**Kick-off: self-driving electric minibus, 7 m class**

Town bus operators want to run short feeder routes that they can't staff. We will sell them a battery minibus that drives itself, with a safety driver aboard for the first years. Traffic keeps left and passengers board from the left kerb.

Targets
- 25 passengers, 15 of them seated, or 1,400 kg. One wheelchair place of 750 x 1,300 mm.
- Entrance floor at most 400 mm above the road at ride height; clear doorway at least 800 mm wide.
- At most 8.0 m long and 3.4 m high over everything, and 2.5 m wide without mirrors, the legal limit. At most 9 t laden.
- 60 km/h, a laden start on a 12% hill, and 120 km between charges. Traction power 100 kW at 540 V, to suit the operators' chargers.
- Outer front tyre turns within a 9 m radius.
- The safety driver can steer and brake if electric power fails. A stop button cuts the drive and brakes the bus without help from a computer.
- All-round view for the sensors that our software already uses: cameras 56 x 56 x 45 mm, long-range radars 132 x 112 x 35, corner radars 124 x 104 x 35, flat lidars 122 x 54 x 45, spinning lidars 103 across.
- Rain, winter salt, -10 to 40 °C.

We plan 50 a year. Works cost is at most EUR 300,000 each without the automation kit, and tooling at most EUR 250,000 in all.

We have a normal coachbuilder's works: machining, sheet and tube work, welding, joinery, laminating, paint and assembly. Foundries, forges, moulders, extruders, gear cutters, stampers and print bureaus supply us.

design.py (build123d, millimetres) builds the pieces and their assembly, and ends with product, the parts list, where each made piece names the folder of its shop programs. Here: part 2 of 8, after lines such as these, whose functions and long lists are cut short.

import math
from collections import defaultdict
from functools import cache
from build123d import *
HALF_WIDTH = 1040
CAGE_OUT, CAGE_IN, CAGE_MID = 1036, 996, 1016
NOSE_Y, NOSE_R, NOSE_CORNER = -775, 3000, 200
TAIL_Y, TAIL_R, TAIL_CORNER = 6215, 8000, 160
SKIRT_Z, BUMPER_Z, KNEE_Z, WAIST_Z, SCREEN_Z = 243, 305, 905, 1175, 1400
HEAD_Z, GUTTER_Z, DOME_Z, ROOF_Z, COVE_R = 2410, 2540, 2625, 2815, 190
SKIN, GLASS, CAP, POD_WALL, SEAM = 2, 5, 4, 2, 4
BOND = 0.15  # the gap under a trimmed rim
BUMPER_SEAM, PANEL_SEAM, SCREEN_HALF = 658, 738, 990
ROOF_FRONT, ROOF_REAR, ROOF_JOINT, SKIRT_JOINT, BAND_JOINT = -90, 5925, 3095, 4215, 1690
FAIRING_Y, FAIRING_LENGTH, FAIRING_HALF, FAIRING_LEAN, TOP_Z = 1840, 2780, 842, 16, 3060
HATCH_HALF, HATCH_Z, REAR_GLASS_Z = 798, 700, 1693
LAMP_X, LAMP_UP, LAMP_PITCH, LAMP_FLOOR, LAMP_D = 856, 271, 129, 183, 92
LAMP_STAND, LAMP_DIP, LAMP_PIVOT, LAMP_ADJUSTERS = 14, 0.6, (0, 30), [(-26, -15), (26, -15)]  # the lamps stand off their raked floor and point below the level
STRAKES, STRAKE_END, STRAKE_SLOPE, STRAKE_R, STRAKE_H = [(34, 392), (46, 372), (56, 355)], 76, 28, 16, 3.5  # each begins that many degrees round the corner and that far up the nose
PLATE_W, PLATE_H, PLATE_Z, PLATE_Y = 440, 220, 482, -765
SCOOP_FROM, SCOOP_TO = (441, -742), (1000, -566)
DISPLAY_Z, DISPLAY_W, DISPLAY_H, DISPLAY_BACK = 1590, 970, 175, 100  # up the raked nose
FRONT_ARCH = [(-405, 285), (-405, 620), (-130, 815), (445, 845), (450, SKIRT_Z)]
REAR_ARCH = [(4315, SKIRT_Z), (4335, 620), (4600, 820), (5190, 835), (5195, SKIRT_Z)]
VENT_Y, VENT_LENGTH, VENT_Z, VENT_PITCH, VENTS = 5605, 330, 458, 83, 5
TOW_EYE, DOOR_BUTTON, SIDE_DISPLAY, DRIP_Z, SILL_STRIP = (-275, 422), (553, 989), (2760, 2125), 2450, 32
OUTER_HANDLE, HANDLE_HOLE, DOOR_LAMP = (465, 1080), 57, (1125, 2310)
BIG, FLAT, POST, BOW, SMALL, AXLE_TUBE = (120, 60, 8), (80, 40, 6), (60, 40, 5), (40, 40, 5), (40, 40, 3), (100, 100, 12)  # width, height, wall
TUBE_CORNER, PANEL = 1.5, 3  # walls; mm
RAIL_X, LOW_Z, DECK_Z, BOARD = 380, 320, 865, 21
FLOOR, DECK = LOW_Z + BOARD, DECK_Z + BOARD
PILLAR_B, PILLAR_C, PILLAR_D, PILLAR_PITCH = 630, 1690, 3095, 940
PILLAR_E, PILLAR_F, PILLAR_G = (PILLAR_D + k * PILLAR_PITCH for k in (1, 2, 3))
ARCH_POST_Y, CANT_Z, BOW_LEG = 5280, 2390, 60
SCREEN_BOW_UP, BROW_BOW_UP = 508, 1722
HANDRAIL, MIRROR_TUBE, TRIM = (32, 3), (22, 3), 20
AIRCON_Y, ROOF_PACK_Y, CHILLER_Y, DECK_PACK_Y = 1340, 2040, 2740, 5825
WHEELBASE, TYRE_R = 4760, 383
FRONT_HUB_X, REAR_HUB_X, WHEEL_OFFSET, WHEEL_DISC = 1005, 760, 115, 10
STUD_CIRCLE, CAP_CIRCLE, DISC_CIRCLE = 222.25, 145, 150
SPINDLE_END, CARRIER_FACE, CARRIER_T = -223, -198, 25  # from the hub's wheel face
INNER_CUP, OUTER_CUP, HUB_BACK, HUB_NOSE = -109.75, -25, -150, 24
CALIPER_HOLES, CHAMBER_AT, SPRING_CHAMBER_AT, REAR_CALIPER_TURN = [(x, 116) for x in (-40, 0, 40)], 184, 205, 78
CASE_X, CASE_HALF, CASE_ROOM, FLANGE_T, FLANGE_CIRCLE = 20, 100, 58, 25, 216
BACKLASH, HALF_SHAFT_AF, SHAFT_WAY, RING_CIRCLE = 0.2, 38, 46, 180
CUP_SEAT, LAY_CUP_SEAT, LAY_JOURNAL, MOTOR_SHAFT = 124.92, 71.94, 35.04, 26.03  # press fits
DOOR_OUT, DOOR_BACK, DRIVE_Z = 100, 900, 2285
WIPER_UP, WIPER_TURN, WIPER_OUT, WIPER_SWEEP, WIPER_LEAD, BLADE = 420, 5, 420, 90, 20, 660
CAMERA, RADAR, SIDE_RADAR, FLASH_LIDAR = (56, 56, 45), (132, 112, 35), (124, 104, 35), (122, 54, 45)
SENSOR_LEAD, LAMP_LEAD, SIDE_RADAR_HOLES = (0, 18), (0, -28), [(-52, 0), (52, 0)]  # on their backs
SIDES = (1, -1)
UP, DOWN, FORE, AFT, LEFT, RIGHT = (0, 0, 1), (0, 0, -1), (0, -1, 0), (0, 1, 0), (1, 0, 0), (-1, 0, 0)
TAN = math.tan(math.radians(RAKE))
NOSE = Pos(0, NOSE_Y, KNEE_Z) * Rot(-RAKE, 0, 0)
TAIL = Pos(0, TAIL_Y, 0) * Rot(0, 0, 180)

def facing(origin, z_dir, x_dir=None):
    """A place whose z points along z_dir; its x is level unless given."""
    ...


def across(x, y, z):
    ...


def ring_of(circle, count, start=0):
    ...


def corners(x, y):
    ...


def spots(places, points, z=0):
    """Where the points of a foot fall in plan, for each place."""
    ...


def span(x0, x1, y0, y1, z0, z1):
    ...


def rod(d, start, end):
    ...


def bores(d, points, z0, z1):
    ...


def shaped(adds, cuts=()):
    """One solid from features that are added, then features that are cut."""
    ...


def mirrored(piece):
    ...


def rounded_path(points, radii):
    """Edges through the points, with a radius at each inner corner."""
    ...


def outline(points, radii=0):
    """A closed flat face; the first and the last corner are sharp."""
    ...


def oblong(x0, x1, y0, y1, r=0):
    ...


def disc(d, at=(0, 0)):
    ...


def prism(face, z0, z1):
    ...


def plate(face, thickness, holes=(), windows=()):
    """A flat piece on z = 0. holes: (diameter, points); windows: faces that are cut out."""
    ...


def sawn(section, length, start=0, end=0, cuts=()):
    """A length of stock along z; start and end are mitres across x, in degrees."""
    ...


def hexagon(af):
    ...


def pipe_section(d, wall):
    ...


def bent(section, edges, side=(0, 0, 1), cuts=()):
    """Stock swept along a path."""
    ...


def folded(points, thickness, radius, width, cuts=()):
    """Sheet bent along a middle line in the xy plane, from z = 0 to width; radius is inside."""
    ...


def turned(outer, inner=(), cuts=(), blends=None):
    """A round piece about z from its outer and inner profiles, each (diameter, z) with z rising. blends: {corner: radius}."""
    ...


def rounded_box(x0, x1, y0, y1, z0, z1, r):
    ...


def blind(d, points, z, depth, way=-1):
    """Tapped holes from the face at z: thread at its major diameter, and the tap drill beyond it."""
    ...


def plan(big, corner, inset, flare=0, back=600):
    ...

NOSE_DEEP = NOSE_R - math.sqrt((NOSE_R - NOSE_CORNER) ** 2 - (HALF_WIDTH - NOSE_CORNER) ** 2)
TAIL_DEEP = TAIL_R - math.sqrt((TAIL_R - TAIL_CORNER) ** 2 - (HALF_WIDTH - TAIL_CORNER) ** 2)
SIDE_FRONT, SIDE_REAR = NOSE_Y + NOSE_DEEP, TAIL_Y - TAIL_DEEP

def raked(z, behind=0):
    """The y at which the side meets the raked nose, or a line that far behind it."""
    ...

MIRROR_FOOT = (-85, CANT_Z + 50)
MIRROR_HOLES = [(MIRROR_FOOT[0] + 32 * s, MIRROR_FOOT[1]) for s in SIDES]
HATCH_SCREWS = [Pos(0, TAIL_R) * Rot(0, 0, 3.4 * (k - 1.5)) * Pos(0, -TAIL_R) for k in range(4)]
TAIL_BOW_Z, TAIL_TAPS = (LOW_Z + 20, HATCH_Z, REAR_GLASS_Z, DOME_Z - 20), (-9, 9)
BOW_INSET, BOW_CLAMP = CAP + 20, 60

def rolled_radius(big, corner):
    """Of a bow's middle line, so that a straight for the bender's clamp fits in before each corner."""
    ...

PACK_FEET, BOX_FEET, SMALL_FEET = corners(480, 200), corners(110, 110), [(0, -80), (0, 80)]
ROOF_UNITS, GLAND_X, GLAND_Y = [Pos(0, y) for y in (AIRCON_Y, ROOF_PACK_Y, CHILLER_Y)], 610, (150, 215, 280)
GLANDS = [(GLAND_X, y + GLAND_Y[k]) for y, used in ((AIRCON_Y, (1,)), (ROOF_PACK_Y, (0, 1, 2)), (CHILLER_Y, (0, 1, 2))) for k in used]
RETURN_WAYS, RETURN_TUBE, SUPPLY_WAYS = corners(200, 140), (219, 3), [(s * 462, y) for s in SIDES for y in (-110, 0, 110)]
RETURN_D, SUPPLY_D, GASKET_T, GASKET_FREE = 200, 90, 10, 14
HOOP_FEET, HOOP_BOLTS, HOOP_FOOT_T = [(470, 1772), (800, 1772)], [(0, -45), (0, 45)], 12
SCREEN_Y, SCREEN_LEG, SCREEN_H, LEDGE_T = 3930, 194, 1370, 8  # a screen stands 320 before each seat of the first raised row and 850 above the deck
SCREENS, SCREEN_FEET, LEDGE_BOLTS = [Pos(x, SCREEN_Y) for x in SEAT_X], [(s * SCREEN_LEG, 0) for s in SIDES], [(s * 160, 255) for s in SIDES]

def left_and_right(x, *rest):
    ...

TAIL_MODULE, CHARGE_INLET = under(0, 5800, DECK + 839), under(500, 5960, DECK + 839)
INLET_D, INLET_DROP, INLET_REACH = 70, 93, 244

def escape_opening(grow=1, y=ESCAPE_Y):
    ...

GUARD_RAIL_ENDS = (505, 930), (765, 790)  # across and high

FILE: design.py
def make_guard_panel():
    return plate(oblong(HOOP_FEET[0][0] + HANDRAIL[0] / 2, HOOP_FEET[1][0] - HANDRAIL[0] / 2, FLOOR + 60, FLOOR + 700, 40), PANEL)


def guard_rail_path():
    length = math.dist(*GUARD_RAIL_ENDS)
    return rounded_path([(0, 0), (0, 100), (length, 100), (length, 0)], 44)


def make_guard_rail():
    return bent(pipe_section(*MIRROR_TUBE), guard_rail_path())


def screen_hoop_path():
    return rounded_path([(-SCREEN_LEG, 0), (-SCREEN_LEG, SCREEN_H), (SCREEN_LEG, SCREEN_H), (SCREEN_LEG, 0)], 96)


def make_screen_hoop():
    """It stands on the low floor; the legs beside the stair are its handrails."""
    return bent(pipe_section(*HANDRAIL), screen_hoop_path())


def make_screen_panel():
    half = SCREEN_LEG - HANDRAIL[0] / 2
    return plate(oblong(-half, half, DECK + LEDGE_T + 10, FLOOR + SCREEN_H - 60, 30), PANEL)


def make_foot_ledge():
    """It carries the deck forward to a screen, and stays the screen."""
    return plate(oblong(-220, 220, -26, LEDGE_BOLTS[0][1] + 30, 12), LEDGE_T, [(HANDRAIL[0] + 0.3, SCREEN_FEET), (8, LEDGE_BOLTS)])


FLARE = 1.5
SCOOP_WAY = (Vector(SCOOP_TO) - Vector(SCOOP_FROM)).normalized()
SCOOP = facing((*SCOOP_FROM, 0), (SCOOP_WAY.Y, -SCOOP_WAY.X, 0))
SCOOP_OUTLINE = [(-60, 395), (620, 395), (620, 700), (420, 625), (-60, 420)]
RUNNING_LAMP, RUNNING_SCREWS = (545, 529), [(0, -120), (0, 120)]  # along the scoop, and high
NUMBER_PLATE, PLATE_SCREWS = facing((0, PLATE_Y, PLATE_Z), FORE), [(-105, 85), (105, 85)]


def pocket(face, t, lean, depth=150, blend=0):
    """The room over a floor on z = 0 whose walls lean out, with floor and walls moved t into the material; blend: the radius round the floor."""
    a = math.radians(lean)
    grown = lambda z: Pos(0, 0, z) * face.outer_wire().offset_2d(t / math.cos(a) + z * math.tan(a) + 1, Kind.ARC)
    room = Solid.make_loft([grown(-t), grown(depth)], ruled=True)
    return room.fillet(blend + t, room.edges().group_by(Axis.Z)[0]) if blend else room


def sunk(body, recess, r):
    """The body less a recess whose rim is rounded."""
    rest = body.cut(recess).solid()
    return rest.fillet(r, [e for e in rest.edges() if max(body.shell().distance_to(e @ 0.5), recess.shell().distance_to(e @ 0.5)) < 0.01])


def cap(form, keep, cuts=()):
    outer, inner = form(0), form(CAP)
    with BuildPart() as part:
        add(outer)
        add(inner, mode=Mode.SUBTRACT)
        add(keep, mode=Mode.INTERSECT)
        for cut in cuts:
            add(cut, mode=Mode.SUBTRACT)
    return part.part


def lead_holes(seats, reach=300):
    """A hole in the cap behind each sensor, in line with its lead."""
    return [at * rod(12, (*SENSOR_LEAD, -size[2]), (*SENSOR_LEAD, -size[2] - reach)) for at, size in seats]


def on_arc(radius, x, z):
    """A place on the curve across an end of the body, z outward."""
    return Pos(0, radius, z) * Rot(0, 0, math.degrees(math.asin(x / radius))) * facing((0, -radius, 0), FORE)


def on_cove(centre, radius, rise):
    """A place on a cove that faces -y, that many degrees up from its foot."""
    return centre * Rot(-rise, 0, 0) * facing((0, -radius, 0), FORE)


def on_dome(x, rise):
    return on_cove(Pos(0, NOSE_Y + (DOME_Z - KNEE_Z) * TAN) * on_arc(NOSE_R, x, DOME_Z) * Rot(-90, 0, 0) * Pos(0, COVE_R), COVE_R, rise)


def on_bumper_corner(turn, z):
    return Pos(HALF_WIDTH - NOSE_CORNER, NOSE_Y + NOSE_DEEP, z) * Rot(0, 0, turn) * facing((0, -NOSE_CORNER, 0), FORE)


def fixing_holes(*pods):
    """For the screws that hold those pods from behind."""
    return [at * rod(5, (0, 0, -10), (0, 0, 3)) for key in pods for at, _ in POSTS_OF[key]]


def lower_nose(t):
    return Pos(0, NOSE_Y) * prism(plan(NOSE_R, NOSE_CORNER, t, FLARE), 200, 1000)


def upper_nose(t, flare=FLARE):
    return NOSE * prism(plan(NOSE_R, NOSE_CORNER, t, flare), -100, 2100)


@cache
def bumper_form(t):
    floor = outline(SCOOP_OUTLINE)
    scoop = SCOOP * pocket(floor.fillet_2d(10, floor.vertices()), t, 52)
    plinth = NUMBER_PLATE * pocket(oblong(-300, 300, -PLATE_H / 2 - 1, PLATE_H / 2 + 1, 10), t, 45, 30)
    return sunk(sunk(sunk(lower_nose(t), scoop, 14 - t), mirror(scoop, Plane.YZ).solid(), 14 - t), plinth, 10 - t)


TOW_CAP = Pos(0, NOSE_Y) * on_arc(NOSE_R, *TOW_EYE)


def make_bumper_centre():
    return cap(bumper_form, span(2 - BUMPER_SEAM, BUMPER_SEAM - 2, -900, 0, BUMPER_Z, KNEE_Z - 2),
               lead_holes(SEATS_OF["lower stack"]) + fixing_holes("lower stack") + [NUMBER_PLATE * hole for hole in bores(6.6, PLATE_SCREWS, -10, 1)] + [TOW_CAP * rod(25, (0, 0, -10), (0, 0, 3))])


def make_left_bumper_corner():
    leads = lead_holes(SEATS_OF["corner"]) + fixing_holes("corner") + [SCOOP * Pos(*RUNNING_LAMP) * hole for hole in bores(10, [(0, 0)], -10, 10) + bores(6.6, RUNNING_SCREWS, -10, 1)]
    return cap(bumper_form, span(BUMPER_SEAM + 2, 1100, -900, SIDE_FRONT - 2, BUMPER_Z, KNEE_Z - 2), leads)


def make_right_bumper_corner():
    return mirrored(make_left_bumper_corner())


def wiper_place(s):
    """At the wiper's pivot, z outward; z = 0 touches the glass in the middle of the wiped field."""
    return NOSE * Pos(0, NOSE_R, WIPER_UP) * Rot(0, 0, s * WIPER_TURN) * Pos(s * WIPER_OUT, -NOSE_R) * Rot(90, 0, 0)


def make_front_panel():
    shafts = [wiper_place(s) * rod(25, (0, 0, -60), (0, 0, 0)) for s in SIDES]
    return cap(upper_nose, span(2 - PANEL_SEAM, PANEL_SEAM - 2, -900, 0, KNEE_Z + 22, SCREEN_Z - 2), shafts + lead_holes(SEATS_OF["upper stack"]) + fixing_holes("upper stack"))


def trim_strip_path():
    a = math.asin((PANEL_SEAM - 2) / NOSE_R)
    on = lambda k: (math.sin(k * a) * (NOSE_R - 8), NOSE_R - math.cos(k * a) * (NOSE_R - 8))
    return [Edge.make_three_point_arc(on(-1), on(0), on(1))]


def make_trim_strip():
    return bent(oblong(-TRIM / 2, TRIM / 2, -TRIM / 2, TRIM / 2), trim_strip_path())


def lamp_places(s):
    return [NOSE * facing((s * LAMP_X, LAMP_FLOOR, LAMP_UP + k * LAMP_PITCH), (0, -1, 0)) for k in (1, 0, -1)]


def strake(start, up, t):
    """A rib that rises rearward round the corner of a lamp housing, and runs out into it at both ends."""
    def point(k, depth):
        turn = start + k * (STRAKE_END - start)
        rise = math.radians(turn - start) * NOSE_CORNER * math.tan(math.radians(STRAKE_SLOPE))
        return (NOSE * Pos(HALF_WIDTH - NOSE_CORNER, NOSE_DEEP, up + rise) * Rot(0, 0, turn) * Pos(0, depth - NOSE_CORNER)).position
    back = Edge.make_three_point_arc(point(0, STRAKE_R + 1), point(0.5, STRAKE_R - STRAKE_H), point(1, STRAKE_R + 1))
    return bent(disc(2 * (STRAKE_R - t)), [back], back.normal())


@cache
def lamp_housing_form(t):
    with BuildSketch() as well:
        SlotCenterToCenter(2 * LAMP_PITCH, LAMP_D + 20, rotation=90)
    return shaped([sunk(upper_nose(t), lamp_places(1)[1] * pocket(well.sketch.face(), t, 6, blend=6), 9 - t), *[strake(*at, t) for at in STRAKES]])


def make_left_lamp_housing():
    screws = [at * hole for at in lamp_places(1) for hole in bores(6.6, [(0, 0), *LAMP_ADJUSTERS], -10, 5)]
    leads = [at * rod(10, (*LAMP_LEAD, -10), (*LAMP_LEAD, 5)) for at in lamp_places(1)]
    return cap(lamp_housing_form, span(PANEL_SEAM + 2, 1100, -900, -375, KNEE_Z + 1, SCREEN_Z - 2), screws + leads)


def make_right_lamp_housing():
    return mirrored(make_left_lamp_housing())


def make_windscreen():
    return cap(lambda t: upper_nose(t, 0), span(-SCREEN_HALF, SCREEN_HALF, -900, 0, SCREEN_Z + 2, DOME_Z - 2))


def make_left_pillar_cover():
    section = plan(NOSE_R, NOSE_CORNER, 0).cut(plan(NOSE_R, NOSE_CORNER, CAP, back=700)).face() & oblong(SCREEN_HALF + 3, 1100, 0, NOSE_DEEP + 70)
    level = NOSE.inverse() * span(0, 1200, -900, 300, SCREEN_Z + 2, DOME_Z - 2)
    with BuildPart() as part:
        add(prism(section.face(), 0, 2000))
        add(level, mode=Mode.INTERSECT)
    return part.part


def make_right_pillar_cover():
    return mirrored(make_left_pillar_cover())


SCREEN_POST_LENGTH = BROW_BOW_UP - SCREEN_BOW_UP - 40


def make_screen_post():
    """The flange behind the joint of windscreen and pillar cover, to which both are bonded."""
    section = plan(NOSE_R, NOSE_CORNER, CAP).cut(plan(NOSE_R, NOSE_CORNER, 3 * CAP, back=700)).face() & oblong(SCREEN_HALF - 28, 1100, 0, NOSE_DEEP - 90)
    return shaped([prism(section.face(), 0, SCREEN_POST_LENGTH)])


@cache
def header_form(t):
    seat = facing((0, DISPLAY_BACK, DISPLAY_Z), FORE) * pocket(oblong(-700, 700, -DISPLAY_H / 2 - 120, DISPLAY_H / 2 - 8, 20), t, 30, blend=8)
    return sunk(prism(plan(rolled_radius(NOSE_R, NOSE_CORNER) + BOW_INSET, NOSE_CORNER, CAP + 40 + t, FLARE), 1400, 1850), seat, 12 - t)


DISPLAY_SCREWS = corners(400, 45)
DISPLAY = facing((0, DISPLAY_BACK, DISPLAY_Z - 15), (0, -1, 0))


def make_display_header():
    holes = bores(6.6, DISPLAY_SCREWS, -10, 5) + bores(20, [(0, 0)], -10, 5)
    return cap(header_form, span(-930, 930, 0, 400, DISPLAY_Z - 130, BROW_BOW_UP + 15), [DISPLAY * h for h in holes])


def dome_form(big, t):
    top = prism(plan(big, NOSE_CORNER, t), 2300, ROOF_Z - t)
    rim = top.faces().sort_by(Axis.Z)[-1].edges().sort_by(Axis.Y)
    return top.fillet(COVE_R - t, rim[:-1])


@cache
def front_dome_form(t):
    return Pos(0, NOSE_Y + (DOME_Z - KNEE_Z) * TAN) * dome_form(NOSE_R, t)


def make_front_dome():
    leads = lead_holes(SEATS_OF["brow centre"][1:] + both_sides(SEATS_OF["brow wing"])) + bores(12, left_and_right(*BROW_WAY), 2740, ROOF_Z)
    return cap(front_dome_form, span(-1100, 1100, -900, ROOF_FRONT - 2, DOME_Z + 1, 2900), leads + fixing_holes("brow centre", "brow wings"))


def tail_form(t):
    return prism(plan(TAIL_R, TAIL_CORNER, t, FLARE), 200, 2900)


def rear_dome_form(t):
    return dome_form(TAIL_R, t)


def make_rear_dome():
    return cap(rear_dome_form, span(-1100, 1100, -100, TAIL_Y - ROOF_REAR - 2, DOME_Z + 1, 2900))


def tail_fixings(*rows):
    """Screws in those rows, each (bow, tap)."""
    return [at * facing((0, 0, TAIL_BOW_Z[bow] + TAIL_TAPS[tap]), FORE) for at in HATCH_SCREWS for bow, tap in rows]


BUMPER_FIXINGS, HATCH_FIXINGS = tail_fixings((0, 1), (1, 0)), tail_fixings((1, 1), (2, 0))


def make_rear_bumper():
    holes = [TAIL.inverse() * hole for hole in lead_holes(SEATS_OF["tail"]) + fixing_holes("tail")] + [at * rod(5.5, (0, 0, -10), (0, 0, 5)) for at in BUMPER_FIXINGS]
    return cap(tail_form, span(-1100, 1100, -100, TAIL_DEEP - 2, BUMPER_Z, HATCH_Z - 1), holes)


TAIL_LAMP_X, TAIL_LAMP_Z = 875, 1450
TAIL_LAMP_SCREWS = [on_arc(TAIL_R, TAIL_LAMP_X, 200 * s) for s in SIDES]


def make_right_corner_post():
    holes = [rod(10, (TAIL_LAMP_X, 0, 0), (TAIL_LAMP_X, 100, 0)), *[at * rod(6.6, (0, 0, -10), (0, 0, 3)) for at in TAIL_LAMP_SCREWS]]
    return cap(tail_form, span(HATCH_HALF + 2, 1100, -100, TAIL_DEEP - 2, HATCH_Z + 2, DOME_Z - 2), [Pos(0, 0, TAIL_LAMP_Z) * hole for hole in holes])


def make_left_corner_post():
    return mirrored(make_right_corner_post())


def inlet_neck(d, more=0):
    return rod(d, (0, -100, INLET_DROP), (0, -INLET_REACH - more, INLET_DROP))


SERVICE_FLAP, FLAP_WAY = on_arc(TAIL_R, 250, DECK + 120), (110, 90)  # in front of the deck pack's service plug


def make_service_flap():
    """About the hatch's face: a frame that is bonded round the opening, its lid and the lock's grip."""
    x, y = FLAP_WAY
    seam = oblong(-x, x, -y, y, 20).cut(oblong(2 - x, x - 2, 2 - y, y - 2, 18)).face()
    frame = prism(oblong(-x - 20, x + 20, -y - 20, y + 20, 30), -5, 8)
    grip = [rod(36, (0, 30 - y, 0), (0, 30 - y, 11)), span(-16, 16, 26 - y, 34 - y, 8, 20)]
    return shaped([frame, *grip], [SERVICE_FLAP.inverse() * tail_form(0), prism(seam, 6, 9)])


def make_service_hatch():
    x, y = FLAP_WAY
    holes = [at * rod(5.5, (0, 0, -10), (0, 0, 5)) for at in HATCH_FIXINGS] + [TAIL.inverse() * CHARGE_INLET * inlet_neck(INLET_D + 4, 20), SERVICE_FLAP * prism(oblong(-x, x, -y, y, 20), -12, 12)]
    return cap(tail_form, span(2 - HATCH_HALF, HATCH_HALF - 2, -100, 200, HATCH_Z + 1, REAR_GLASS_Z - 1), holes)


def make_rear_window():
    return cap(tail_form, span(2 - HATCH_HALF, HATCH_HALF - 2, -100, 200, REAR_GLASS_Z + 1, DOME_Z - 2))


@cache
def fairing_form(t):
    """Half of the roof fairing: its open end on y = 0, its rim on z = 0."""
    height, side, end = TOP_Z - ROOF_Z + SKIN, math.radians(FAIRING_LEAN), math.radians(46)

    def level(z):
        half, reach = FAIRING_HALF - t / math.cos(side) - z * math.tan(side), FAIRING_LENGTH / 2 - t / math.cos(end) - z * math.tan(end)
        return Wire.make_polygon([(-half, -200, z), (half, -200, z), (half, reach, z), (-half, reach, z)])
    body = Solid.make_loft([level(-60), level(height - t)], ruled=True)
    return body.fillet(110 - t, [e for e in body.edges() if e.center().Y > -190 and e.center().Z > -50])


FAIRING_TAN, FAIRING_RAIL, FAIRING_SCREWS = math.tan(math.radians(FAIRING_LEAN)), 1900, (250, 850)
FAIRING_FOOT = FAIRING_HALF - CAP / math.cos(math.radians(FAIRING_LEAN))
FAIRING_RAIL_SECTION = [(0, 0), (-40 * FAIRING_TAN, 40), (-40 * FAIRING_TAN - 5, 40), (-3 * FAIRING_TAN - 5, 3), (-40, 3), (-40, 0)]
FAIRING_FIXINGS = [facing((s * (FAIRING_HALF - 22 * FAIRING_TAN), y, 22), (s, 0, FAIRING_TAN)) for s in SIDES for y in FAIRING_SCREWS]


def make_fairing_rail():
    side = facing((FAIRING_FOOT, FAIRING_RAIL / 2, 0), FORE).inverse()
    taps = [side * Pos(0, ahead) * at * rod(5, (0, 0, -15), (0, 0, 0)) for at in FAIRING_FIXINGS[:2] for ahead in (0, -sum(FAIRING_SCREWS))]
    return sawn(outline(FAIRING_RAIL_SECTION), FAIRING_RAIL, cuts=taps)


AIRCON_FANS, CHILLER_FANS, FAIRING_GAP = (380, (-260, 260)), (300, (-340, 0, 340)), 6  # diameter and places; the rim drains
FAIRING_INLETS, COLLAR, COLLAR_ROOT, COLLAR_DRAFT = (120, [(s * 605, 160 * (k + 1)) for s in SIDES for k in range(6)]), 10, 8, 5


def vented_form(fans, y, t):
    """With a raised outlet over each condenser fan of the unit at y, and a row of inlets along each side; their tops are trimmed off, which leaves collars."""
    vents = [(fans[0], (x, abs(y - FAIRING_Y))) for x in fans[1]] + [(FAIRING_INLETS[0], at) for at in FAIRING_INLETS[1]]
    top, height = TOP_Z - ROOF_Z + SKIN, COLLAR + 4 * CAP - t
    taper = height * math.tan(math.radians(COLLAR_DRAFT))
    form = shaped([fairing_form(t), *[Pos(*at, top - 2 * CAP) * Solid.make_cone(d / 2 + CAP - t, d / 2 + CAP - t - taper, height) for d, at in vents]])
    return form.fillet(COLLAR_ROOT + t, form.edges().filter_by(GeomType.CIRCLE).filter_by_position(Axis.Z, top - t - 0.01, top - t + 0.01))


def fairing(fans, y):
    keep = span(-1000, 1000, 2, 1600, FAIRING_GAP, TOP_Z - ROOF_Z + SKIN + COLLAR)
    return cap(lambda t: vented_form(fans, y, t), keep, [at * rod(5.5, (0, 0, -10), (0, 0, 5)) for at in FAIRING_FIXINGS])


def make_roof_fairing():
    return fairing(AIRCON_FANS, AIRCON_Y)


def make_rear_fairing():
    return fairing(CHILLER_FANS, CHILLER_Y)


# ======== Flat skins and glass, drawn as (y, z) of the side ========
SASH_Y, DOOR_FRONT, DOOR_REAR = 540, PILLAR_B + 30, PILLAR_C - 30
SASH = {"skirt": (985, 1207), "under": (1348, 1559), "over": (1490, 1679)}  # heights at the front and at the rear
CAB_FRONT, HATCH_LINE, SASH_FOOT, SASH_HEAD, REAR_STRIP = -372, 1075, (4494, 4996), (1640, 1517), 5940
ARCH_RADII = [300, 330, 70]


def on_sash(y):
    return WAIST_Z + (y - SASH_FOOT[0]) * (SASH_HEAD[0] - WAIST_Z) / (REAR_STRIP - SASH_FOOT[0])


def arch_opening(points, grow=0):
    face = outline([(points[0][0], 100), *points[1:-1], (points[-1][0], 100)], ARCH_RADII)
    return Face(face.outer_wire().offset_2d(grow, Kind.ARC)) if grow else face


def cab_skirt(*holes):
    points = [(SIDE_FRONT + 2, BUMPER_Z - 20), (0, SKIRT_Z), (DOOR_FRONT, SKIRT_Z), (DOOR_FRONT, SASH["skirt"][1]), (CAB_FRONT, SASH["skirt"][0]), (CAB_FRONT, KNEE_Z - 2), (SIDE_FRONT + 2, KNEE_Z - 2)]
    return plate(outline(points), SKIN, [(8, MARKERS[:2]), *holes], [arch_opening(FRONT_ARCH)])


def make_cab_skirt():
    return cab_skirt()


def make_kerb_skirt():
    return cab_skirt((8, [DOOR_BUTTON]), (HANDLE_HOLE, [OUTER_HANDLE]))


def make_sill_strip():
    return plate(oblong(DOOR_FRONT + SEAM, DOOR_REAR - SEAM, SKIRT_Z, SKIRT_Z + SILL_STRIP), SKIN)


def make_front_arch_lip():
    return plate(arch_opening(FRONT_ARCH, 62) & oblong(SIDE_FRONT + 8, 600, 470, 1000), 6, windows=[arch_opening(FRONT_ARCH)])


def make_rear_arch_lip():
    return plate(arch_opening(REAR_ARCH, 62) & oblong(4000, 5400, 470, 1000), 6, windows=[arch_opening(REAR_ARCH)])


def make_cab_sash():
    return plate(outline([(CAB_FRONT, SASH["under"][0]), (DOOR_FRONT, SASH["under"][1]), (DOOR_FRONT, HEAD_Z), (SASH_Y, HEAD_Z), (SASH_Y, SASH["over"][1]),
                          (raked(SASH["over"][0], 74), SASH["over"][0]), (raked(SCREEN_Z, 74), SCREEN_Z), (CAB_FRONT, SCREEN_Z)]), SKIN)


def make_cab_window():
    return plate(outline([(raked(SASH["over"][0], 74), SASH["over"][0] + 3), (SASH_Y - 3, SASH["over"][1] + 3), (SASH_Y - 3, HEAD_Z), (raked(HEAD_Z, 74), HEAD_Z)]), GLASS)


def make_kerb_window():
    return plate(outline([(CAB_FRONT, SASH["skirt"][0] + 3), (DOOR_FRONT, SASH["skirt"][1] + 3), (DOOR_FRONT, SASH["under"][1] - 3), (CAB_FRONT, SASH["under"][0] - 3)]), GLASS)


def make_door_bay_skirt():
    return plate(oblong(DOOR_FRONT + SEAM, DOOR_REAR - SEAM, SKIRT_Z, WAIST_Z - 2), SKIN)


def make_middle_skirt():
    return plate(oblong(DOOR_REAR, SKIRT_JOINT - 2, SKIRT_Z, WAIST_Z - 2), SKIN)


MARKERS = [(578, 912), (555, 450), (5790, 868)]
REAR_MARKER_WAY = (MARKERS[2][0], DECK_Z - 8)  # its lead passes under the deck


def make_rear_skirt():
    vents = [oblong(VENT_Y - VENT_LENGTH / 2, VENT_Y + VENT_LENGTH / 2, z - 14, z + 14, 10) for z in (VENT_Z + k * VENT_PITCH for k in range(VENTS))]
    points = [(SKIRT_JOINT + 2, SKIRT_Z), (ARCH_POST_Y, SKIRT_Z), (SIDE_REAR - 2, BUMPER_Z), (SIDE_REAR - 2, HATCH_LINE - 2), (SKIRT_JOINT + 2, HATCH_LINE - 2)]
    return plate(outline(points), SKIN, [(8, [REAR_MARKER_WAY]), (60, [REAR_POD_WAY])], [arch_opening(REAR_ARCH), *vents])


QUARTER_LIGHT = [(SASH_FOOT[1], WAIST_Z), (SIDE_REAR - 18, WAIST_Z), (SIDE_REAR - 18, SASH_HEAD[1])]


def make_rear_sash():
    points = [(SKIRT_JOINT + 2, HATCH_LINE + 2), (SIDE_REAR - 2, HATCH_LINE + 2), (SIDE_REAR - 2, DOME_Z - 2), (ROOF_REAR + 2, DOME_Z - 2), (ROOF_REAR + 2, GUTTER_Z + 2), (REAR_STRIP, GUTTER_Z + 2), (REAR_STRIP, SASH_HEAD[0]),
              (SASH_FOOT[0], WAIST_Z - 2), (SKIRT_JOINT + 2, WAIST_Z - 2)]
    return plate(outline(points), SKIN, windows=[outline(QUARTER_LIGHT)])


def make_quarter_light():
    return plate(Face(outline(QUARTER_LIGHT).outer_wire().offset_2d(-2, Kind.INTERSECTION)), GLASS)


def make_door_bay_window():
    return plate(oblong(DOOR_FRONT + SEAM, DOOR_REAR - SEAM, WAIST_Z + 2, HEAD_Z), GLASS)


def make_transom_window():
    return plate(oblong(DOOR_FRONT + SEAM, DOOR_REAR - SEAM, DRIVE_Z - 14, HEAD_Z), GLASS, [(8, [DOOR_LAMP])])


def make_long_window():
    return plate(oblong(DOOR_REAR, PILLAR_D - 2, WAIST_Z + 2, HEAD_Z), GLASS)


def make_middle_window():
    return plate(oblong(PILLAR_D + 2, PILLAR_E - 2, WAIST_Z + 2, HEAD_Z), GLASS)


def make_arch_window():
    y0, y1 = PILLAR_E + 2, PILLAR_F - 2
    return plate(outline([(y0, WAIST_Z + 2), (SASH_FOOT[0] - 4, WAIST_Z + 2), (y1, on_sash(y1) + 3), (y1, HEAD_Z), (y0, HEAD_Z)]), GLASS)


def make_last_window():
    y0, y1 = PILLAR_F + 2, REAR_STRIP - 3
    return plate(outline([(y0, on_sash(y0) + 3), (y1, on_sash(y1) + 3), (y1, HEAD_Z), (y0, HEAD_Z)]), GLASS)


def make_front_band():
    points = [(raked(HEAD_Z, 74), HEAD_Z + 3), (BAND_JOINT - 2, HEAD_Z + 3), (BAND_JOINT - 2, GUTTER_Z - 2), (ROOF_FRONT - 2, GUTTER_Z - 2), (ROOF_FRONT - 2, DOME_Z - 2), (raked(DOME_Z, 74), DOME_Z - 2)]
    return plate(outline(points), SKIN, [(6.6, MIRROR_HOLES), (20, [ROOF_POD_WAY[1:]])])


def make_rear_band():
    return plate(oblong(BAND_JOINT + 2, REAR_STRIP - 3, HEAD_Z + 3, GUTTER_Z - 2), SKIN)


GUTTER_SECTION, GUTTER_Y = [(0, 0), (16, 0), (16, 14), (14, 14), (14, 2), (2, 2), (2, 40), (0, 40)], (380, 5900)  # its back laps the joint of band and cove
DRIP_SECTION = [(0, 0), (4, 0), (4, 34), (34, 14), (34, 2), (37, 2), (37, 16), (4, 40), (0, 40)]


def make_gutter():
    return sawn(outline(GUTTER_SECTION), GUTTER_Y[1] - GUTTER_Y[0])


def make_door_drip_rail():
    return sawn(outline(DRIP_SECTION), DOOR_REAR - DOOR_FRONT - 2 * SEAM)


ROOF_FLAT = 760
COVE_LINE = [(CAGE_OUT + 1, GUTTER_Z + 2), (CAGE_OUT + 1, ROOF_Z - CAP + 1), (ROOF_FLAT + 2, ROOF_Z - CAP + 1)]
ROOF_PANEL_Y = (ROOF_FRONT + 2, ROOF_JOINT, ROOF_REAR - 2)
FRONT_COVE, COVE = ((COVE_LINE, SKIN, COVE_R - CAP, y1 - y0 - 1) for y0, y1 in zip(ROOF_PANEL_Y, ROOF_PANEL_Y[1:]))  # they meet on a bow
ROOF_STRIP = (50, SKIN, (ROOF_PANEL_Y[2] - ROOF_PANEL_Y[0]) / 2)


def make_rear_cove():
    return folded(*COVE)


COVE_PLACES = [facing((0, y + cove[3] * (s > 0), 0), (0, -s, 0)) for y, cove in ((ROOF_PANEL_Y[0], FRONT_COVE), (ROOF_JOINT + 1, COVE)) for s in SIDES]


def front_cove(k, pod):
    return folded(*FRONT_COVE, [COVE_PLACES[k].inverse() * hole for hole in fixing_holes(pod)])


def make_left_front_cove():
    return front_cove(0, "left roof")


def make_right_front_cove():
    return front_cove(1, "right roof")

def make_front_roof_sheet():
    holes = [(13.5, spots(ROOF_UNITS, PACK_FEET)), (25.5, GLANDS), (RETURN_D, spots(ROOF_UNITS[:1], RETURN_WAYS)), (SUPPLY_D, spots(ROOF_UNITS[:1], SUPPLY_WAYS))]
    return plate(oblong(-ROOF_FLAT, ROOF_FLAT, ROOF_PANEL_Y[0], ROOF_JOINT - 1), SKIN, holes)


def make_rear_roof_sheet():
    return plate(oblong(-ROOF_FLAT, ROOF_FLAT, ROOF_JOINT + 1, ROOF_PANEL_Y[2]), SKIN, windows=[escape_opening()])


def make_roof_strip():
    """Bonded over the joint of roof sheet and cove."""
    w, t, length = ROOF_STRIP
    return sawn(oblong(-w / 2, w / 2, -t / 2, t / 2), length)


def make_number_plate():
    return plate(oblong(-PLATE_W / 2, PLATE_W / 2, -PLATE_H / 2 + 2, PLATE_H / 2 - 2, 12), 1.5, [(6.6, PLATE_SCREWS)])


# ======== Sensor pods ========
STACK_HALF, STACK_FACE, STACK_Z = 85, -835, (608, 862, 1075)
BROW_FACE, BROW_Z, BROW_TOP, BROW_SEAM, BROW_LAND = -650, 2757, 2798, 168, 1.6
CORNER_POD_PLAN = [(732, -660), (732, -690), (1000, -800), (1030, -760), (1108, -600), (1030, -470), (900, -470)]
ROOF_POD_Y, ROOF_POD_TOP = (90, 365), 2865
REAR_POD_Y, REAR_POD_Z = (5800, 5995), (480, 690)
BROW_WAY, ROOF_POD_WAY, REAR_POD_WAY, LIDAR_WAY = (113, -435), (1056, 320, 2520), (5845, 575), (1062, 300)  # for leads


def both_sides(seats):
    """The seats of a left pod, then those of its mirror image."""
    flip = lambda v: (-v.X, v.Y, v.Z)
    return seats + [(facing(flip(at.position), flip(at.z_axis.direction)), size) for at, size in seats]


SEATS_OF = {
    "lower stack": [(facing((0, STACK_FACE - 40, 680), FORE), RADAR), (facing((0, STACK_FACE, 800), FORE), FLASH_LIDAR)],
    "upper stack": [(facing((0, STACK_FACE - 50, 1020), FORE), CAMERA), (facing((0, STACK_FACE, 930), FORE), CAMERA)],
    "brow centre": [(facing((0, BROW_FACE, BROW_Z), FORE), CAMERA), (facing((0, BROW_FACE + 12, 2682), FORE), CAMERA)],
    "brow cap": [(facing((BROW_WAY[0] * s, BROW_FACE + 10, BROW_TOP + 32), FORE), CAMERA) for s in SIDES],
    "brow wing": [(facing((275, BROW_FACE + 25, BROW_Z), (0.5, -0.866, 0)), CAMERA)],
    "corner": [(facing((1069, -680, 768), (160, -78, 0)), SIDE_RADAR)],
    "roof": [(facing((1050, ROOF_POD_Y[0], 2795), FORE), CAMERA), (facing((1150, 310, 2795), (1, 0, 0)), CAMERA), (facing((1120, 190, 2690), (0.8, 0, -0.6)), FLASH_LIDAR)],
    "rear side": [(facing((1140, sum(REAR_POD_Y) / 2, sum(REAR_POD_Z) / 2), (1, 0, 0)), SIDE_RADAR)],
    "tail": [(facing((0, TAIL_Y + 95, 480), (0, 1, 0)), RADAR), (facing((0, TAIL_Y + 95, 585), (0, 1, 0)), FLASH_LIDAR), (facing((0, TAIL_Y + 95, 652), (0, 1, 0)), CAMERA)]}
ROOF_LIDAR, ROOF_POD_MOUTH = (1092, 300, ROOF_POD_TOP), (1010, 2705)
LIDAR_DECK, LIDAR_PEGS, PEG_D = 6, [(0, -44), (0, 44)], 3.6  # a thick top and two pegs that clock the lidar, with room for the scatter of sintering
ROOF_COVE = Pos(CAGE_OUT + SKIN - (COVE_R - SKIN), 0, ROOF_Z - COVE_R) * Rot(0, 0, 90)
POSTS_OF = {  # where a pod's screw posts stand on the body, and their lengths
    "lower stack": [(Pos(0, NOSE_Y) * on_arc(NOSE_R, 76 * s, z), 18) for s in SIDES for z in (640, 840)],
    "upper stack": [(NOSE * on_arc(NOSE_R, 76 * s, up), 18) for s in SIDES for up in (45, 145)],
    "brow centre": [(on_dome(130 * s, rise), reach) for s in SIDES for rise, reach in ((7, 18), (52, 40))],
    "brow cap": [(Pos(55 * s, -560, BROW_TOP), 74) for s in SIDES],
    "brow wings": both_sides([(on_dome(235, rise), reach) for rise, reach in ((7, 18), (52, 40))]),
    "corner": [(Pos(0, NOSE_Y) * on_arc(NOSE_R, 790, 725), 90), *[(on_bumper_corner(turn, 833), 18) for turn in (35, 60)]],
    "left roof": [(on_cove(Pos(0, y) * ROOF_COVE, COVE_R - SKIN, rise), 18) for y in (ROOF_POD_Y[0] + 8, ROOF_POD_Y[1] - 8) for rise in (18, 38)],
    "tail": [(TAIL * on_arc(TAIL_R, 76 * s, z), 18) for s in SIDES for z in (440, 660)]}
POSTS_OF["right roof"] = both_sides(POSTS_OF["left roof"])[4:]


def pod(body, seats, posts, against, cuts=(), pads=(), pegs=()):
    """A hollow cover, body(0) less body(POD_WALL), with a screwed pocket for each sensor; its back is open and follows what it is screwed to."""
    outer, inner = body(0), body(POD_WALL)
    with BuildPart() as part:
        add(outer)
        add(inner, mode=Mode.SUBTRACT)
        for at, (w, h, d) in seats:
            add(outer & at * span(-w / 2 - 3, w / 2 + 3, -h / 2 - 3, h / 2 + 3, -d - 3, -1))
        for pad in pads:
            add(outer & pad)
        for peg in pegs:
            add(peg)
        for at, reach in posts:
            add(outer & at * rod(15, (0, 0, -2), (0, 0, reach)))
            add(at * rod(3.6, (0, 0, -3), (0, 0, 16)), mode=Mode.SUBTRACT)
        for at, (w, h, d) in seats:
            add(at * span(-w / 2 - 0.4, w / 2 + 0.4, -h / 2 - 0.4, h / 2 + 0.4, 1 - d, 30), mode=Mode.SUBTRACT)
            add([at * hole for hole in bores(6.6, [(0, 0)], -d - 4, 0) + bores(10, [SENSOR_LEAD], -d - 4, 0)], mode=Mode.SUBTRACT)
        for cut in [*against, *cuts]:
            add(cut, mode=Mode.SUBTRACT)
    return part.part


def inset_box(t, x0, x1, y0, y1, z0, z1, r=12):
    return rounded_box(x0 + t, x1 - t, y0 + t, y1 - t, z0 + t, z1 - t, r - t)


def inset_prism(t, points, z0, z1, r=10):
    body = prism(Face(outline(points).outer_wire().offset_2d(-t, Kind.INTERSECTION)) if t else outline(points), z0 + t, z1 - t)
    return body.fillet(r - t, body.edges())


def make_lower_stack():
    body = lambda t: shaped([inset_box(t, -STACK_HALF, STACK_HALF, STACK_FACE, -700, STACK_Z[0], STACK_Z[1] - 1), inset_box(t, -80, 80, STACK_FACE - 40, -720, STACK_Z[0] + 3, 752)])
    return pod(body, SEATS_OF["lower stack"], POSTS_OF["lower stack"], [bumper_form(0)])


def make_upper_stack():
    body = lambda t: shaped([inset_box(t, -STACK_HALF, STACK_HALF, STACK_FACE, -700, STACK_Z[1] + 1, STACK_Z[2]), inset_box(t, -42, 42, STACK_FACE - 50, -720, 975, STACK_Z[2] - 8)])
    return pod(body, SEATS_OF["upper stack"], POSTS_OF["upper stack"], [upper_nose(0) & span(-200, 200, -900, 0, KNEE_Z + 22, 1200), span(-200, 200, NOSE_Y - 3, 0, 800, KNEE_Z + 22)])


def brow_body(t, x0, x1):
    wings = [(-325, -400), (-325, BROW_FACE + 54), (-232, BROW_FACE), (232, BROW_FACE), (325, BROW_FACE + 54), (325, -400)]
    chin = [(-285, -420), (-285, BROW_FACE + 70), (-60, BROW_FACE + 12), (60, BROW_FACE + 12), (285, BROW_FACE + 70), (285, -420)]
    return shaped([inset_prism(t, wings, 2716, BROW_TOP), inset_prism(t, chin, 2640, 2740)]) & span(x0 + t, x1 - t, -800, 0, 2500, 3000)


def brow_seat():
    """The dome, and an upright cut that ends the brow's top in a land where it would run out to a feather edge."""
    z = BROW_TOP - BROW_LAND
    inset = COVE_R - math.sqrt((COVE_R + BOND) ** 2 - (z - ROOF_Z + COVE_R) ** 2)
    return [Pos(0, NOSE_Y + (DOME_Z - KNEE_Z) * TAN) * prism(plan(NOSE_R, NOSE_CORNER, inset), z - POD_WALL, ROOF_Z), front_dome_form(-BOND)]


def make_brow_housing():
    return pod(lambda t: brow_body(t, -BROW_SEAM, BROW_SEAM), SEATS_OF["brow centre"], POSTS_OF["brow centre"], brow_seat(), fixing_holes("brow cap"))


def make_brow_cap():
    body = lambda t: inset_box(t, -160, 160, BROW_FACE + 10, -405, BROW_TOP - 30, BROW_TOP + 74, 14)
    return pod(body, SEATS_OF["brow cap"], POSTS_OF["brow cap"], [front_dome_form(-BOND), span(-200, 200, -800, 0, 2500, BROW_TOP)])


def make_left_brow_wing():
    return pod(lambda t: brow_body(t, BROW_SEAM + 1, 400), SEATS_OF["brow wing"], POSTS_OF["brow wings"][:2], brow_seat())


def make_right_brow_wing():
    return mirrored(make_left_brow_wing())


CORNER_POD = Pos(*CORNER_POD_PLAN[1]) * Rot(0, 0, 32)


def make_left_corner_pod():
    """About its inner end, x along the bumper."""
    def body(t):
        block = inset_prism(t, CORNER_POD_PLAN, 695, 842)
        return split(block, Plane((*CORNER_POD_PLAN[1], 725 - 1.2 * t), z_dir=(-0.52, -0.2, 1)), Keep.BOTTOM)
    return shaped([CORNER_POD.inverse() * pod(body, SEATS_OF["corner"], POSTS_OF["corner"], [bumper_form(0)])])


def make_right_corner_pod():
    return mirrored(make_left_corner_pod())


def roof_form():
    return facing((0, 600, 0), FORE) * prism(outline([(0, 2300), (CAGE_OUT + SKIN, 2300), (CAGE_OUT + SKIN, ROOF_Z - SKIN), (0, ROOF_Z - SKIN)], [0, COVE_R - SKIN]), 0, 700)


def make_left_roof_pod():
    section = [(975, 2650), (1090, 2650), (1150, 2730), (1150, ROOF_POD_TOP), (1005, ROOF_POD_TOP), (975, 2835)]
    body = lambda t: facing((0, 0, 0), FORE) * inset_prism(t, section, -ROOF_POD_Y[1], -ROOF_POD_Y[0])
    holes = [*bores(6.6, [ROOF_LIDAR[:2]], ROOF_POD_TOP - 8, ROOF_POD_TOP), *bores(10, [LIDAR_WAY], ROOF_POD_TOP - 8, ROOF_POD_TOP), *bores(20, [ROOF_POD_WAY[:2]], 2640, 2660)]
    deck = span(1030, 1200, ROOF_LIDAR[1] - 55, ROOF_POD_Y[1] + 5, ROOF_POD_TOP - LIDAR_DECK, ROOF_POD_TOP - 1)
    pegs = bores(PEG_D, spots([Pos(*ROOF_LIDAR)], LIDAR_PEGS), ROOF_POD_TOP - 1, ROOF_POD_TOP + 4)
    return pod(body, SEATS_OF["roof"], POSTS_OF["left roof"], [roof_form()], holes, [deck], pegs)


def make_right_roof_pod():
    return mirrored(make_left_roof_pod())


BRACKET_AT = (CAGE_OUT + SKIN, 200, 2495)


def hump(foot, top, height, t):
    """A rounded block that tapers from foot on z = 0 to top, each (x0, x1, y0, y1), with its faces moved in by t; it runs on below z = 0."""
    def level(z):
        sides = [a + (b - a) * z / height + s * t * math.hypot(1, (b - a) / height) for a, b, s in zip(foot, top, (1, -1, 1, -1))]
        return Pos(0, 0, z) * oblong(*sides).outer_wire()
    body = Solid.make_loft([level(-30), level(height - t)], ruled=True)
    return body.fillet(14 - t, [e for e in body.edges() if e.center().Z > -29])


def pod_bracket_form(t):
    return across(0, 0, 0) * hump((-170, 170, 0, 152), (-162, 162, 90, 148), 62, t)


def make_pod_bracket():
    """The black console under a roof pod, about its own middle; x points away from the side."""
    ways = bores(20, [(ROOF_POD_WAY[0] - BRACKET_AT[0], s * (ROOF_POD_WAY[1] - BRACKET_AT[1])) for s in SIDES], 140, 160)
    return cap(pod_bracket_form, span(BOND, 100, -200, 200, -10, 200), ways)


REAR_POD_DEEP = SEATS_OF["rear side"][0][0].position.X - CAGE_OUT - SKIN


def rear_side_pod_form(t):
    w, h, d = SIDE_RADAR
    well = Pos(0, 0, 1 - d) * pocket(oblong(-w / 2 - 6, w / 2 + 6, -h / 2 - 6, h / 2 + 6, 10), t, 4, 60, 4)
    return sunk(Pos(0, 0, -REAR_POD_DEEP) * hump((-102, 102, -110, 110), (-95, 95, -103, 103), REAR_POD_DEEP, t), well, 8 - t)


def make_rear_side_pod():
    floor = 1 - SIDE_RADAR[2]
    return cap(rear_side_pod_form, span(-200, 200, -200, 200, BOND - REAR_POD_DEEP, 10), bores(6.6, SIDE_RADAR_HOLES, floor - 10, floor + 5) + bores(10, [SENSOR_LEAD], floor - 10, floor + 5))


def make_tail_pod():
    return pod(lambda t: inset_box(t, -STACK_HALF, STACK_HALF, TAIL_Y - 40, TAIL_Y + 95, 410, 695), SEATS_OF["tail"], POSTS_OF["tail"], [TAIL * tail_form(0)])


# ======== Mirrors ========
ARM_X = CAGE_OUT + SKIN + 6
LEFT_MIRROR, RIGHT_MIRROR = (1125, -860, 2400), (-1185, MIRROR_FOOT[0], 2290)


def left_mirror_path():
    return rounded_path([(ARM_X, *MIRROR_FOOT), (LEFT_MIRROR[0] + 8, *MIRROR_FOOT), (*LEFT_MIRROR[:2], 2590), (*LEFT_MIRROR[:2], LEFT_MIRROR[2] - 40)], 44)


def right_mirror_path():
    return rounded_path([(-ARM_X, *MIRROR_FOOT), (RIGHT_MIRROR[0], *MIRROR_FOOT), (*RIGHT_MIRROR[:2], RIGHT_MIRROR[2] - 40)], 44)


def make_left_mirror_arm():
    return bent(pipe_section(*MIRROR_TUBE), left_mirror_path())


def make_right_mirror_arm():
    return bent(pipe_section(*MIRROR_TUBE), right_mirror_path())


def make_mirror_foot():
    return plate(oblong(-46, 46, -24, 24, 10), 6, [(6.6, [(-32, 0), (32, 0)])])


# ======== Wheel ends, about the hub's wheel face, z outward ========
HUB_OUTER = [(173, HUB_BACK), (175, HUB_BACK + 1), (175, -20), (270, -20), (270, 0), (163.8, 0), (163.8, HUB_NOSE - 1), (161.8, HUB_NOSE)]
HUB_INNER = [(127, HUB_BACK), (CUP_SEAT, HUB_BACK + 1), (CUP_SEAT, INNER_CUP), (112, INNER_CUP), (112, OUTER_CUP), (CUP_SEAT, OUTER_CUP), (CUP_SEAT, HUB_NOSE - 1), (127, HUB_NOSE)]
STUDS, CAP_SCREWS, DISC_SCREWS = ring_of(STUD_CIRCLE, 6, 30), ring_of(CAP_CIRCLE, 8, 22.5), ring_of(DISC_CIRCLE, 8, 22.5)
SPINDLE_NOSE = [(90, -137), (88, -136), (70, -136), (70, -1), (68, 0), (65, 0), (65, 21), (62, 22.5)]
SPINDLE_OUTER = [(88, SPINDLE_END), (90, SPINDLE_END + 1), *SPINDLE_NOSE]
SPINDLE_COLLAR, SPINDLE_TAIL, TAIL_END = 140, AXLE_TUBE[0] - 2 * AXLE_TUBE[2] - 0.2, SPINDLE_END - 100
REAR_SPINDLE_OUTER = [(SPINDLE_TAIL - 4, TAIL_END), (SPINDLE_TAIL, TAIL_END + 2), (SPINDLE_TAIL, SPINDLE_END), (SPINDLE_COLLAR, SPINDLE_END), (SPINDLE_COLLAR, CARRIER_FACE),
                      (126, CARRIER_FACE), (90, -160), *SPINDLE_NOSE]
SPINDLE_BLENDS = {SPINDLE_NOSE[2]: 2, REAR_SPINDLE_OUTER[6]: 30}  # the first is the largest that a 30214 cone takes
SPINDLE_KEYWAY, THRUST_T, TAB_WASHER_T, NUT_T = (8, 29, 1), 5, 1.5, 12  # width, floor and end of the keyway; the washer MB 13 and the nut KM 13
SPINDLE_RELIEF, SPINDLE_THREAD = (61.5, 0, 4), (65, 2, 22.5, 4)
DISC_T, FLANGE_LONG, HEX_SOCKET_AF = 28, 30, HALF_SHAFT_AF + 0.08
POLE_RING, POLE_TEETH, POLE_RING_Z = (HUB_OUTER[1][0] - 0.08, 186, 192, 10), 80, -138  # bore, root, tip and width


def make_hub():
    return turned(HUB_OUTER, HUB_INNER, bores(20, STUDS, -21, 1) + blind(10, CAP_SCREWS, HUB_NOSE, 22) + blind(12, DISC_SCREWS, HUB_BACK, 22, 1))


def spindle(outer):
    (d, z0, z1), (width, floor, end) = SPINDLE_RELIEF, SPINDLE_KEYWAY
    keyway = [span(floor, 40, -width / 2, width / 2, end, 30), rod(width, (floor, 0, end), (40, 0, end))]
    return turned(outer, [(SHAFT_WAY, outer[0][1]), (SHAFT_WAY, outer[-1][1])], [prism(pipe_section(66, (66 - d) / 2), z0, z1), *keyway], SPINDLE_BLENDS)


def make_spindle():
    return spindle(SPINDLE_OUTER)


def make_rear_spindle():
    """The axle tube's whole wall is butt welded to its collar, preheated; its tail centres it in the tube and backs the root."""
    return spindle(REAR_SPINDLE_OUTER)


def keyed_bore():
    """The hole of a washer on the spindle's thread, with a tongue for the keyway."""
    width, floor, _ = SPINDLE_KEYWAY
    return disc(SPINDLE_THREAD[0] + 0.3).cut(oblong(floor + 1, 40, 0.1 - width / 2, width / 2 - 0.1)).face()


def make_thrust_washer():
    """It keeps a creeping cone from turning the nut."""
    return plate(disc(88), THRUST_T, windows=[keyed_bore()])


def make_tab_washer():
    """One of its tabs is bent into a slot of the nut; the others lie flat."""
    tabs = [Rot(0, 0, 360 * k / 19) * span(38, 46, -3.3, 3.3, 0, TAB_WASHER_T) for k in range(1, 19)]
    bent_tab = [span(38, 41.1, -3.3, 3.3, 0, TAB_WASHER_T), span(39.6, 41.1, -3.3, 3.3, 0, 7)]
    return shaped([plate(disc(79), TAB_WASHER_T, windows=[keyed_bore()]), *tabs, *bent_tab])


def make_hub_cap():
    return plate(disc(163), 6, [(11, CAP_SCREWS[::2])])


DRIVE_FLANGE_OUTER = [(163, 0), (163, 11), (161, 12), (80, 12), (80, FLANGE_LONG - 2), (76, FLANGE_LONG)]
DRIVE_FLANGE_INNER = [(HALF_SHAFT_AF - 1, 0), (HALF_SHAFT_AF - 1, FLANGE_LONG)]


def make_drive_flange():
    return turned(DRIVE_FLANGE_OUTER, DRIVE_FLANGE_INNER, [prism(hexagon(HEX_SOCKET_AF), -1, 40), *bores(11, CAP_SCREWS, -1, 13)])


def half_shaft_length(s):
    return REAR_HUB_X + HUB_NOSE + FLANGE_LONG - s * CASE_X - 12


def make_left_half_shaft():
    return sawn(hexagon(HALF_SHAFT_AF), half_shaft_length(1))


def make_right_half_shaft():
    return sawn(hexagon(HALF_SHAFT_AF), half_shaft_length(-1))


def make_tyre():
    half = [(222.25, 76), (238, 76), (243, 92), (305, 110), (366, 100), (TYRE_R, 78)]
    grooves = [(r, w + dw) for w in (48, 16, -16, -48) for r, dw in ((TYRE_R, 4), (TYRE_R - 11, 3), (TYRE_R - 11, -3), (TYRE_R, -4))]
    inside = [(222.25, -60), (250, -72), (305, -96), (360, -76), (360, 76), (305, 96), (250, 72), (222.25, 60)]
    points = half + grooves + [(r, -w) for r, w in reversed(half)] + inside
    radii = [0, 0, 140, 16] + [0] * (len(grooves) + 2) + [16, 140] + [0] * (len(inside) + 2)
    with BuildPart() as tyre:
        with BuildSketch(Plane.XZ):
            add(outline([(r, w - WHEEL_OFFSET) for r, w in points], radii))
        revolve(axis=Axis.Z)
    return tyre.part


def make_wheel():
    rim = [(235, -84), (235, -76), (222.25, -76), (222.25, -50), (204, -38), (204, 30), (222.25, 45), (222.25, 76), (235, 76), (235, 84), (216, 84), (216, 49), (198, 34)]
    dish = [(198, -62), (190, -38), (150, WHEEL_DISC), (82, WHEEL_DISC), (82, 0), (146, 0), (182, -43), (190, -70), (190, -100), (198, -100)]
    back = [(198, -42), (216, -54), (216, -84)]
    shift = lambda points: [(r, w - WHEEL_OFFSET) for r, w in points]
    with BuildPart() as wheel:
        with BuildSketch(Plane.XZ):
            add(outline(shift(rim) + dish + shift(back)))
        revolve(axis=Axis.Z)
        add(bores(22, STUDS, -1, 11), mode=Mode.SUBTRACT)
        add([Rot(0, 0, 60 * k) * rod(40, (150, 0, -32), (186, 0, -2)) for k in range(6)], mode=Mode.SUBTRACT)
    return wheel.part


def make_brake_disc():
    vents = [Rot(0, 0, 20 * k) * span(105, 170, -9, 9, 9, DISC_T - 9) for k in range(18)]
    return turned([(320, 0), (320, DISC_T)], [(128, 0), (128, DISC_T)], vents + bores(13, DISC_SCREWS, -1, 30))


def make_pole_ring():
    """Its teeth pass the wheel speed sensor in the caliper's inner face."""
    bore, root, tip, width = POLE_RING
    gap = math.pi * tip / POLE_TEETH / 2
    return plate(disc(tip), width, [(bore, [(0, 0)])], [[at * oblong(0, tip - root, -gap / 2, gap / 2) for at in PolarLocations(root / 2, POLE_TEETH)]])


def caliper(*chamber):
    body = span(-85, 85, 97, 200, CARRIER_FACE, HUB_BACK + 26) & rod(384, (0, 0, -300), (0, 0, 0))
    return shaped([body, *chamber], [rod(326, (0, 0, HUB_BACK - DISC_T - 0.5), (0, 0, HUB_BACK + 0.5)), *bores(14, CALIPER_HOLES, CARRIER_FACE, CARRIER_FACE + 18)])


def make_front_caliper():
    return caliper(rod(40, (0, 162, CARRIER_FACE - 10), (0, 162, CARRIER_FACE)), rod(96, (0, CHAMBER_AT, CARRIER_FACE - 68), (0, CHAMBER_AT, CARRIER_FACE - 5)))


def make_rear_caliper():
    """It stands ahead of the axle, so that its spring brake chamber passes the air spring."""
    return caliper(rod(48, (0, 166, CARRIER_FACE - 36), (0, 166, CARRIER_FACE)), rod(140, (0, SPRING_CHAMBER_AT, CARRIER_FACE - 222), (0, SPRING_CHAMBER_AT, CARRIER_FACE - 32)))


def make_core_plug():
    return turned([(SHAFT_WAY + 0.08, 0), (SHAFT_WAY + 0.08, 9), (SHAFT_WAY - 2, 10)], [(SHAFT_WAY - 3, 0), (SHAFT_WAY - 3, 8.5), (0, 8.5), (0, 10)])


def make_wheel_stud(length):
    return turned([(20, -length), (20, -20), (20.08, -19), (20.08, 0), (34, 0), (34, 8)])


def make_wheel_nut():
    return shaped([rod(42, (0, 0, 0), (0, 0, 6)), prism(hexagon(30), 0, 25)], bores(20, [(0, 0)], -1, 26))


BEARING_70, BEARING_35 = (70, 125, 26.25, 24, 21), (35, 72, 18.25, 17, 15)  # bore, outside, width, cone, cup


def raceway(size):
    bore, od, _, _, cup = size
    return od - 0.36 * (od - bore), od - 0.36 * (od - bore) + 0.54 * cup


def make_bearing_cup(size):
    return turned([(size[1], 0), (size[1], size[4])], [(raceway(size)[0], 0), (raceway(size)[1], size[4])])
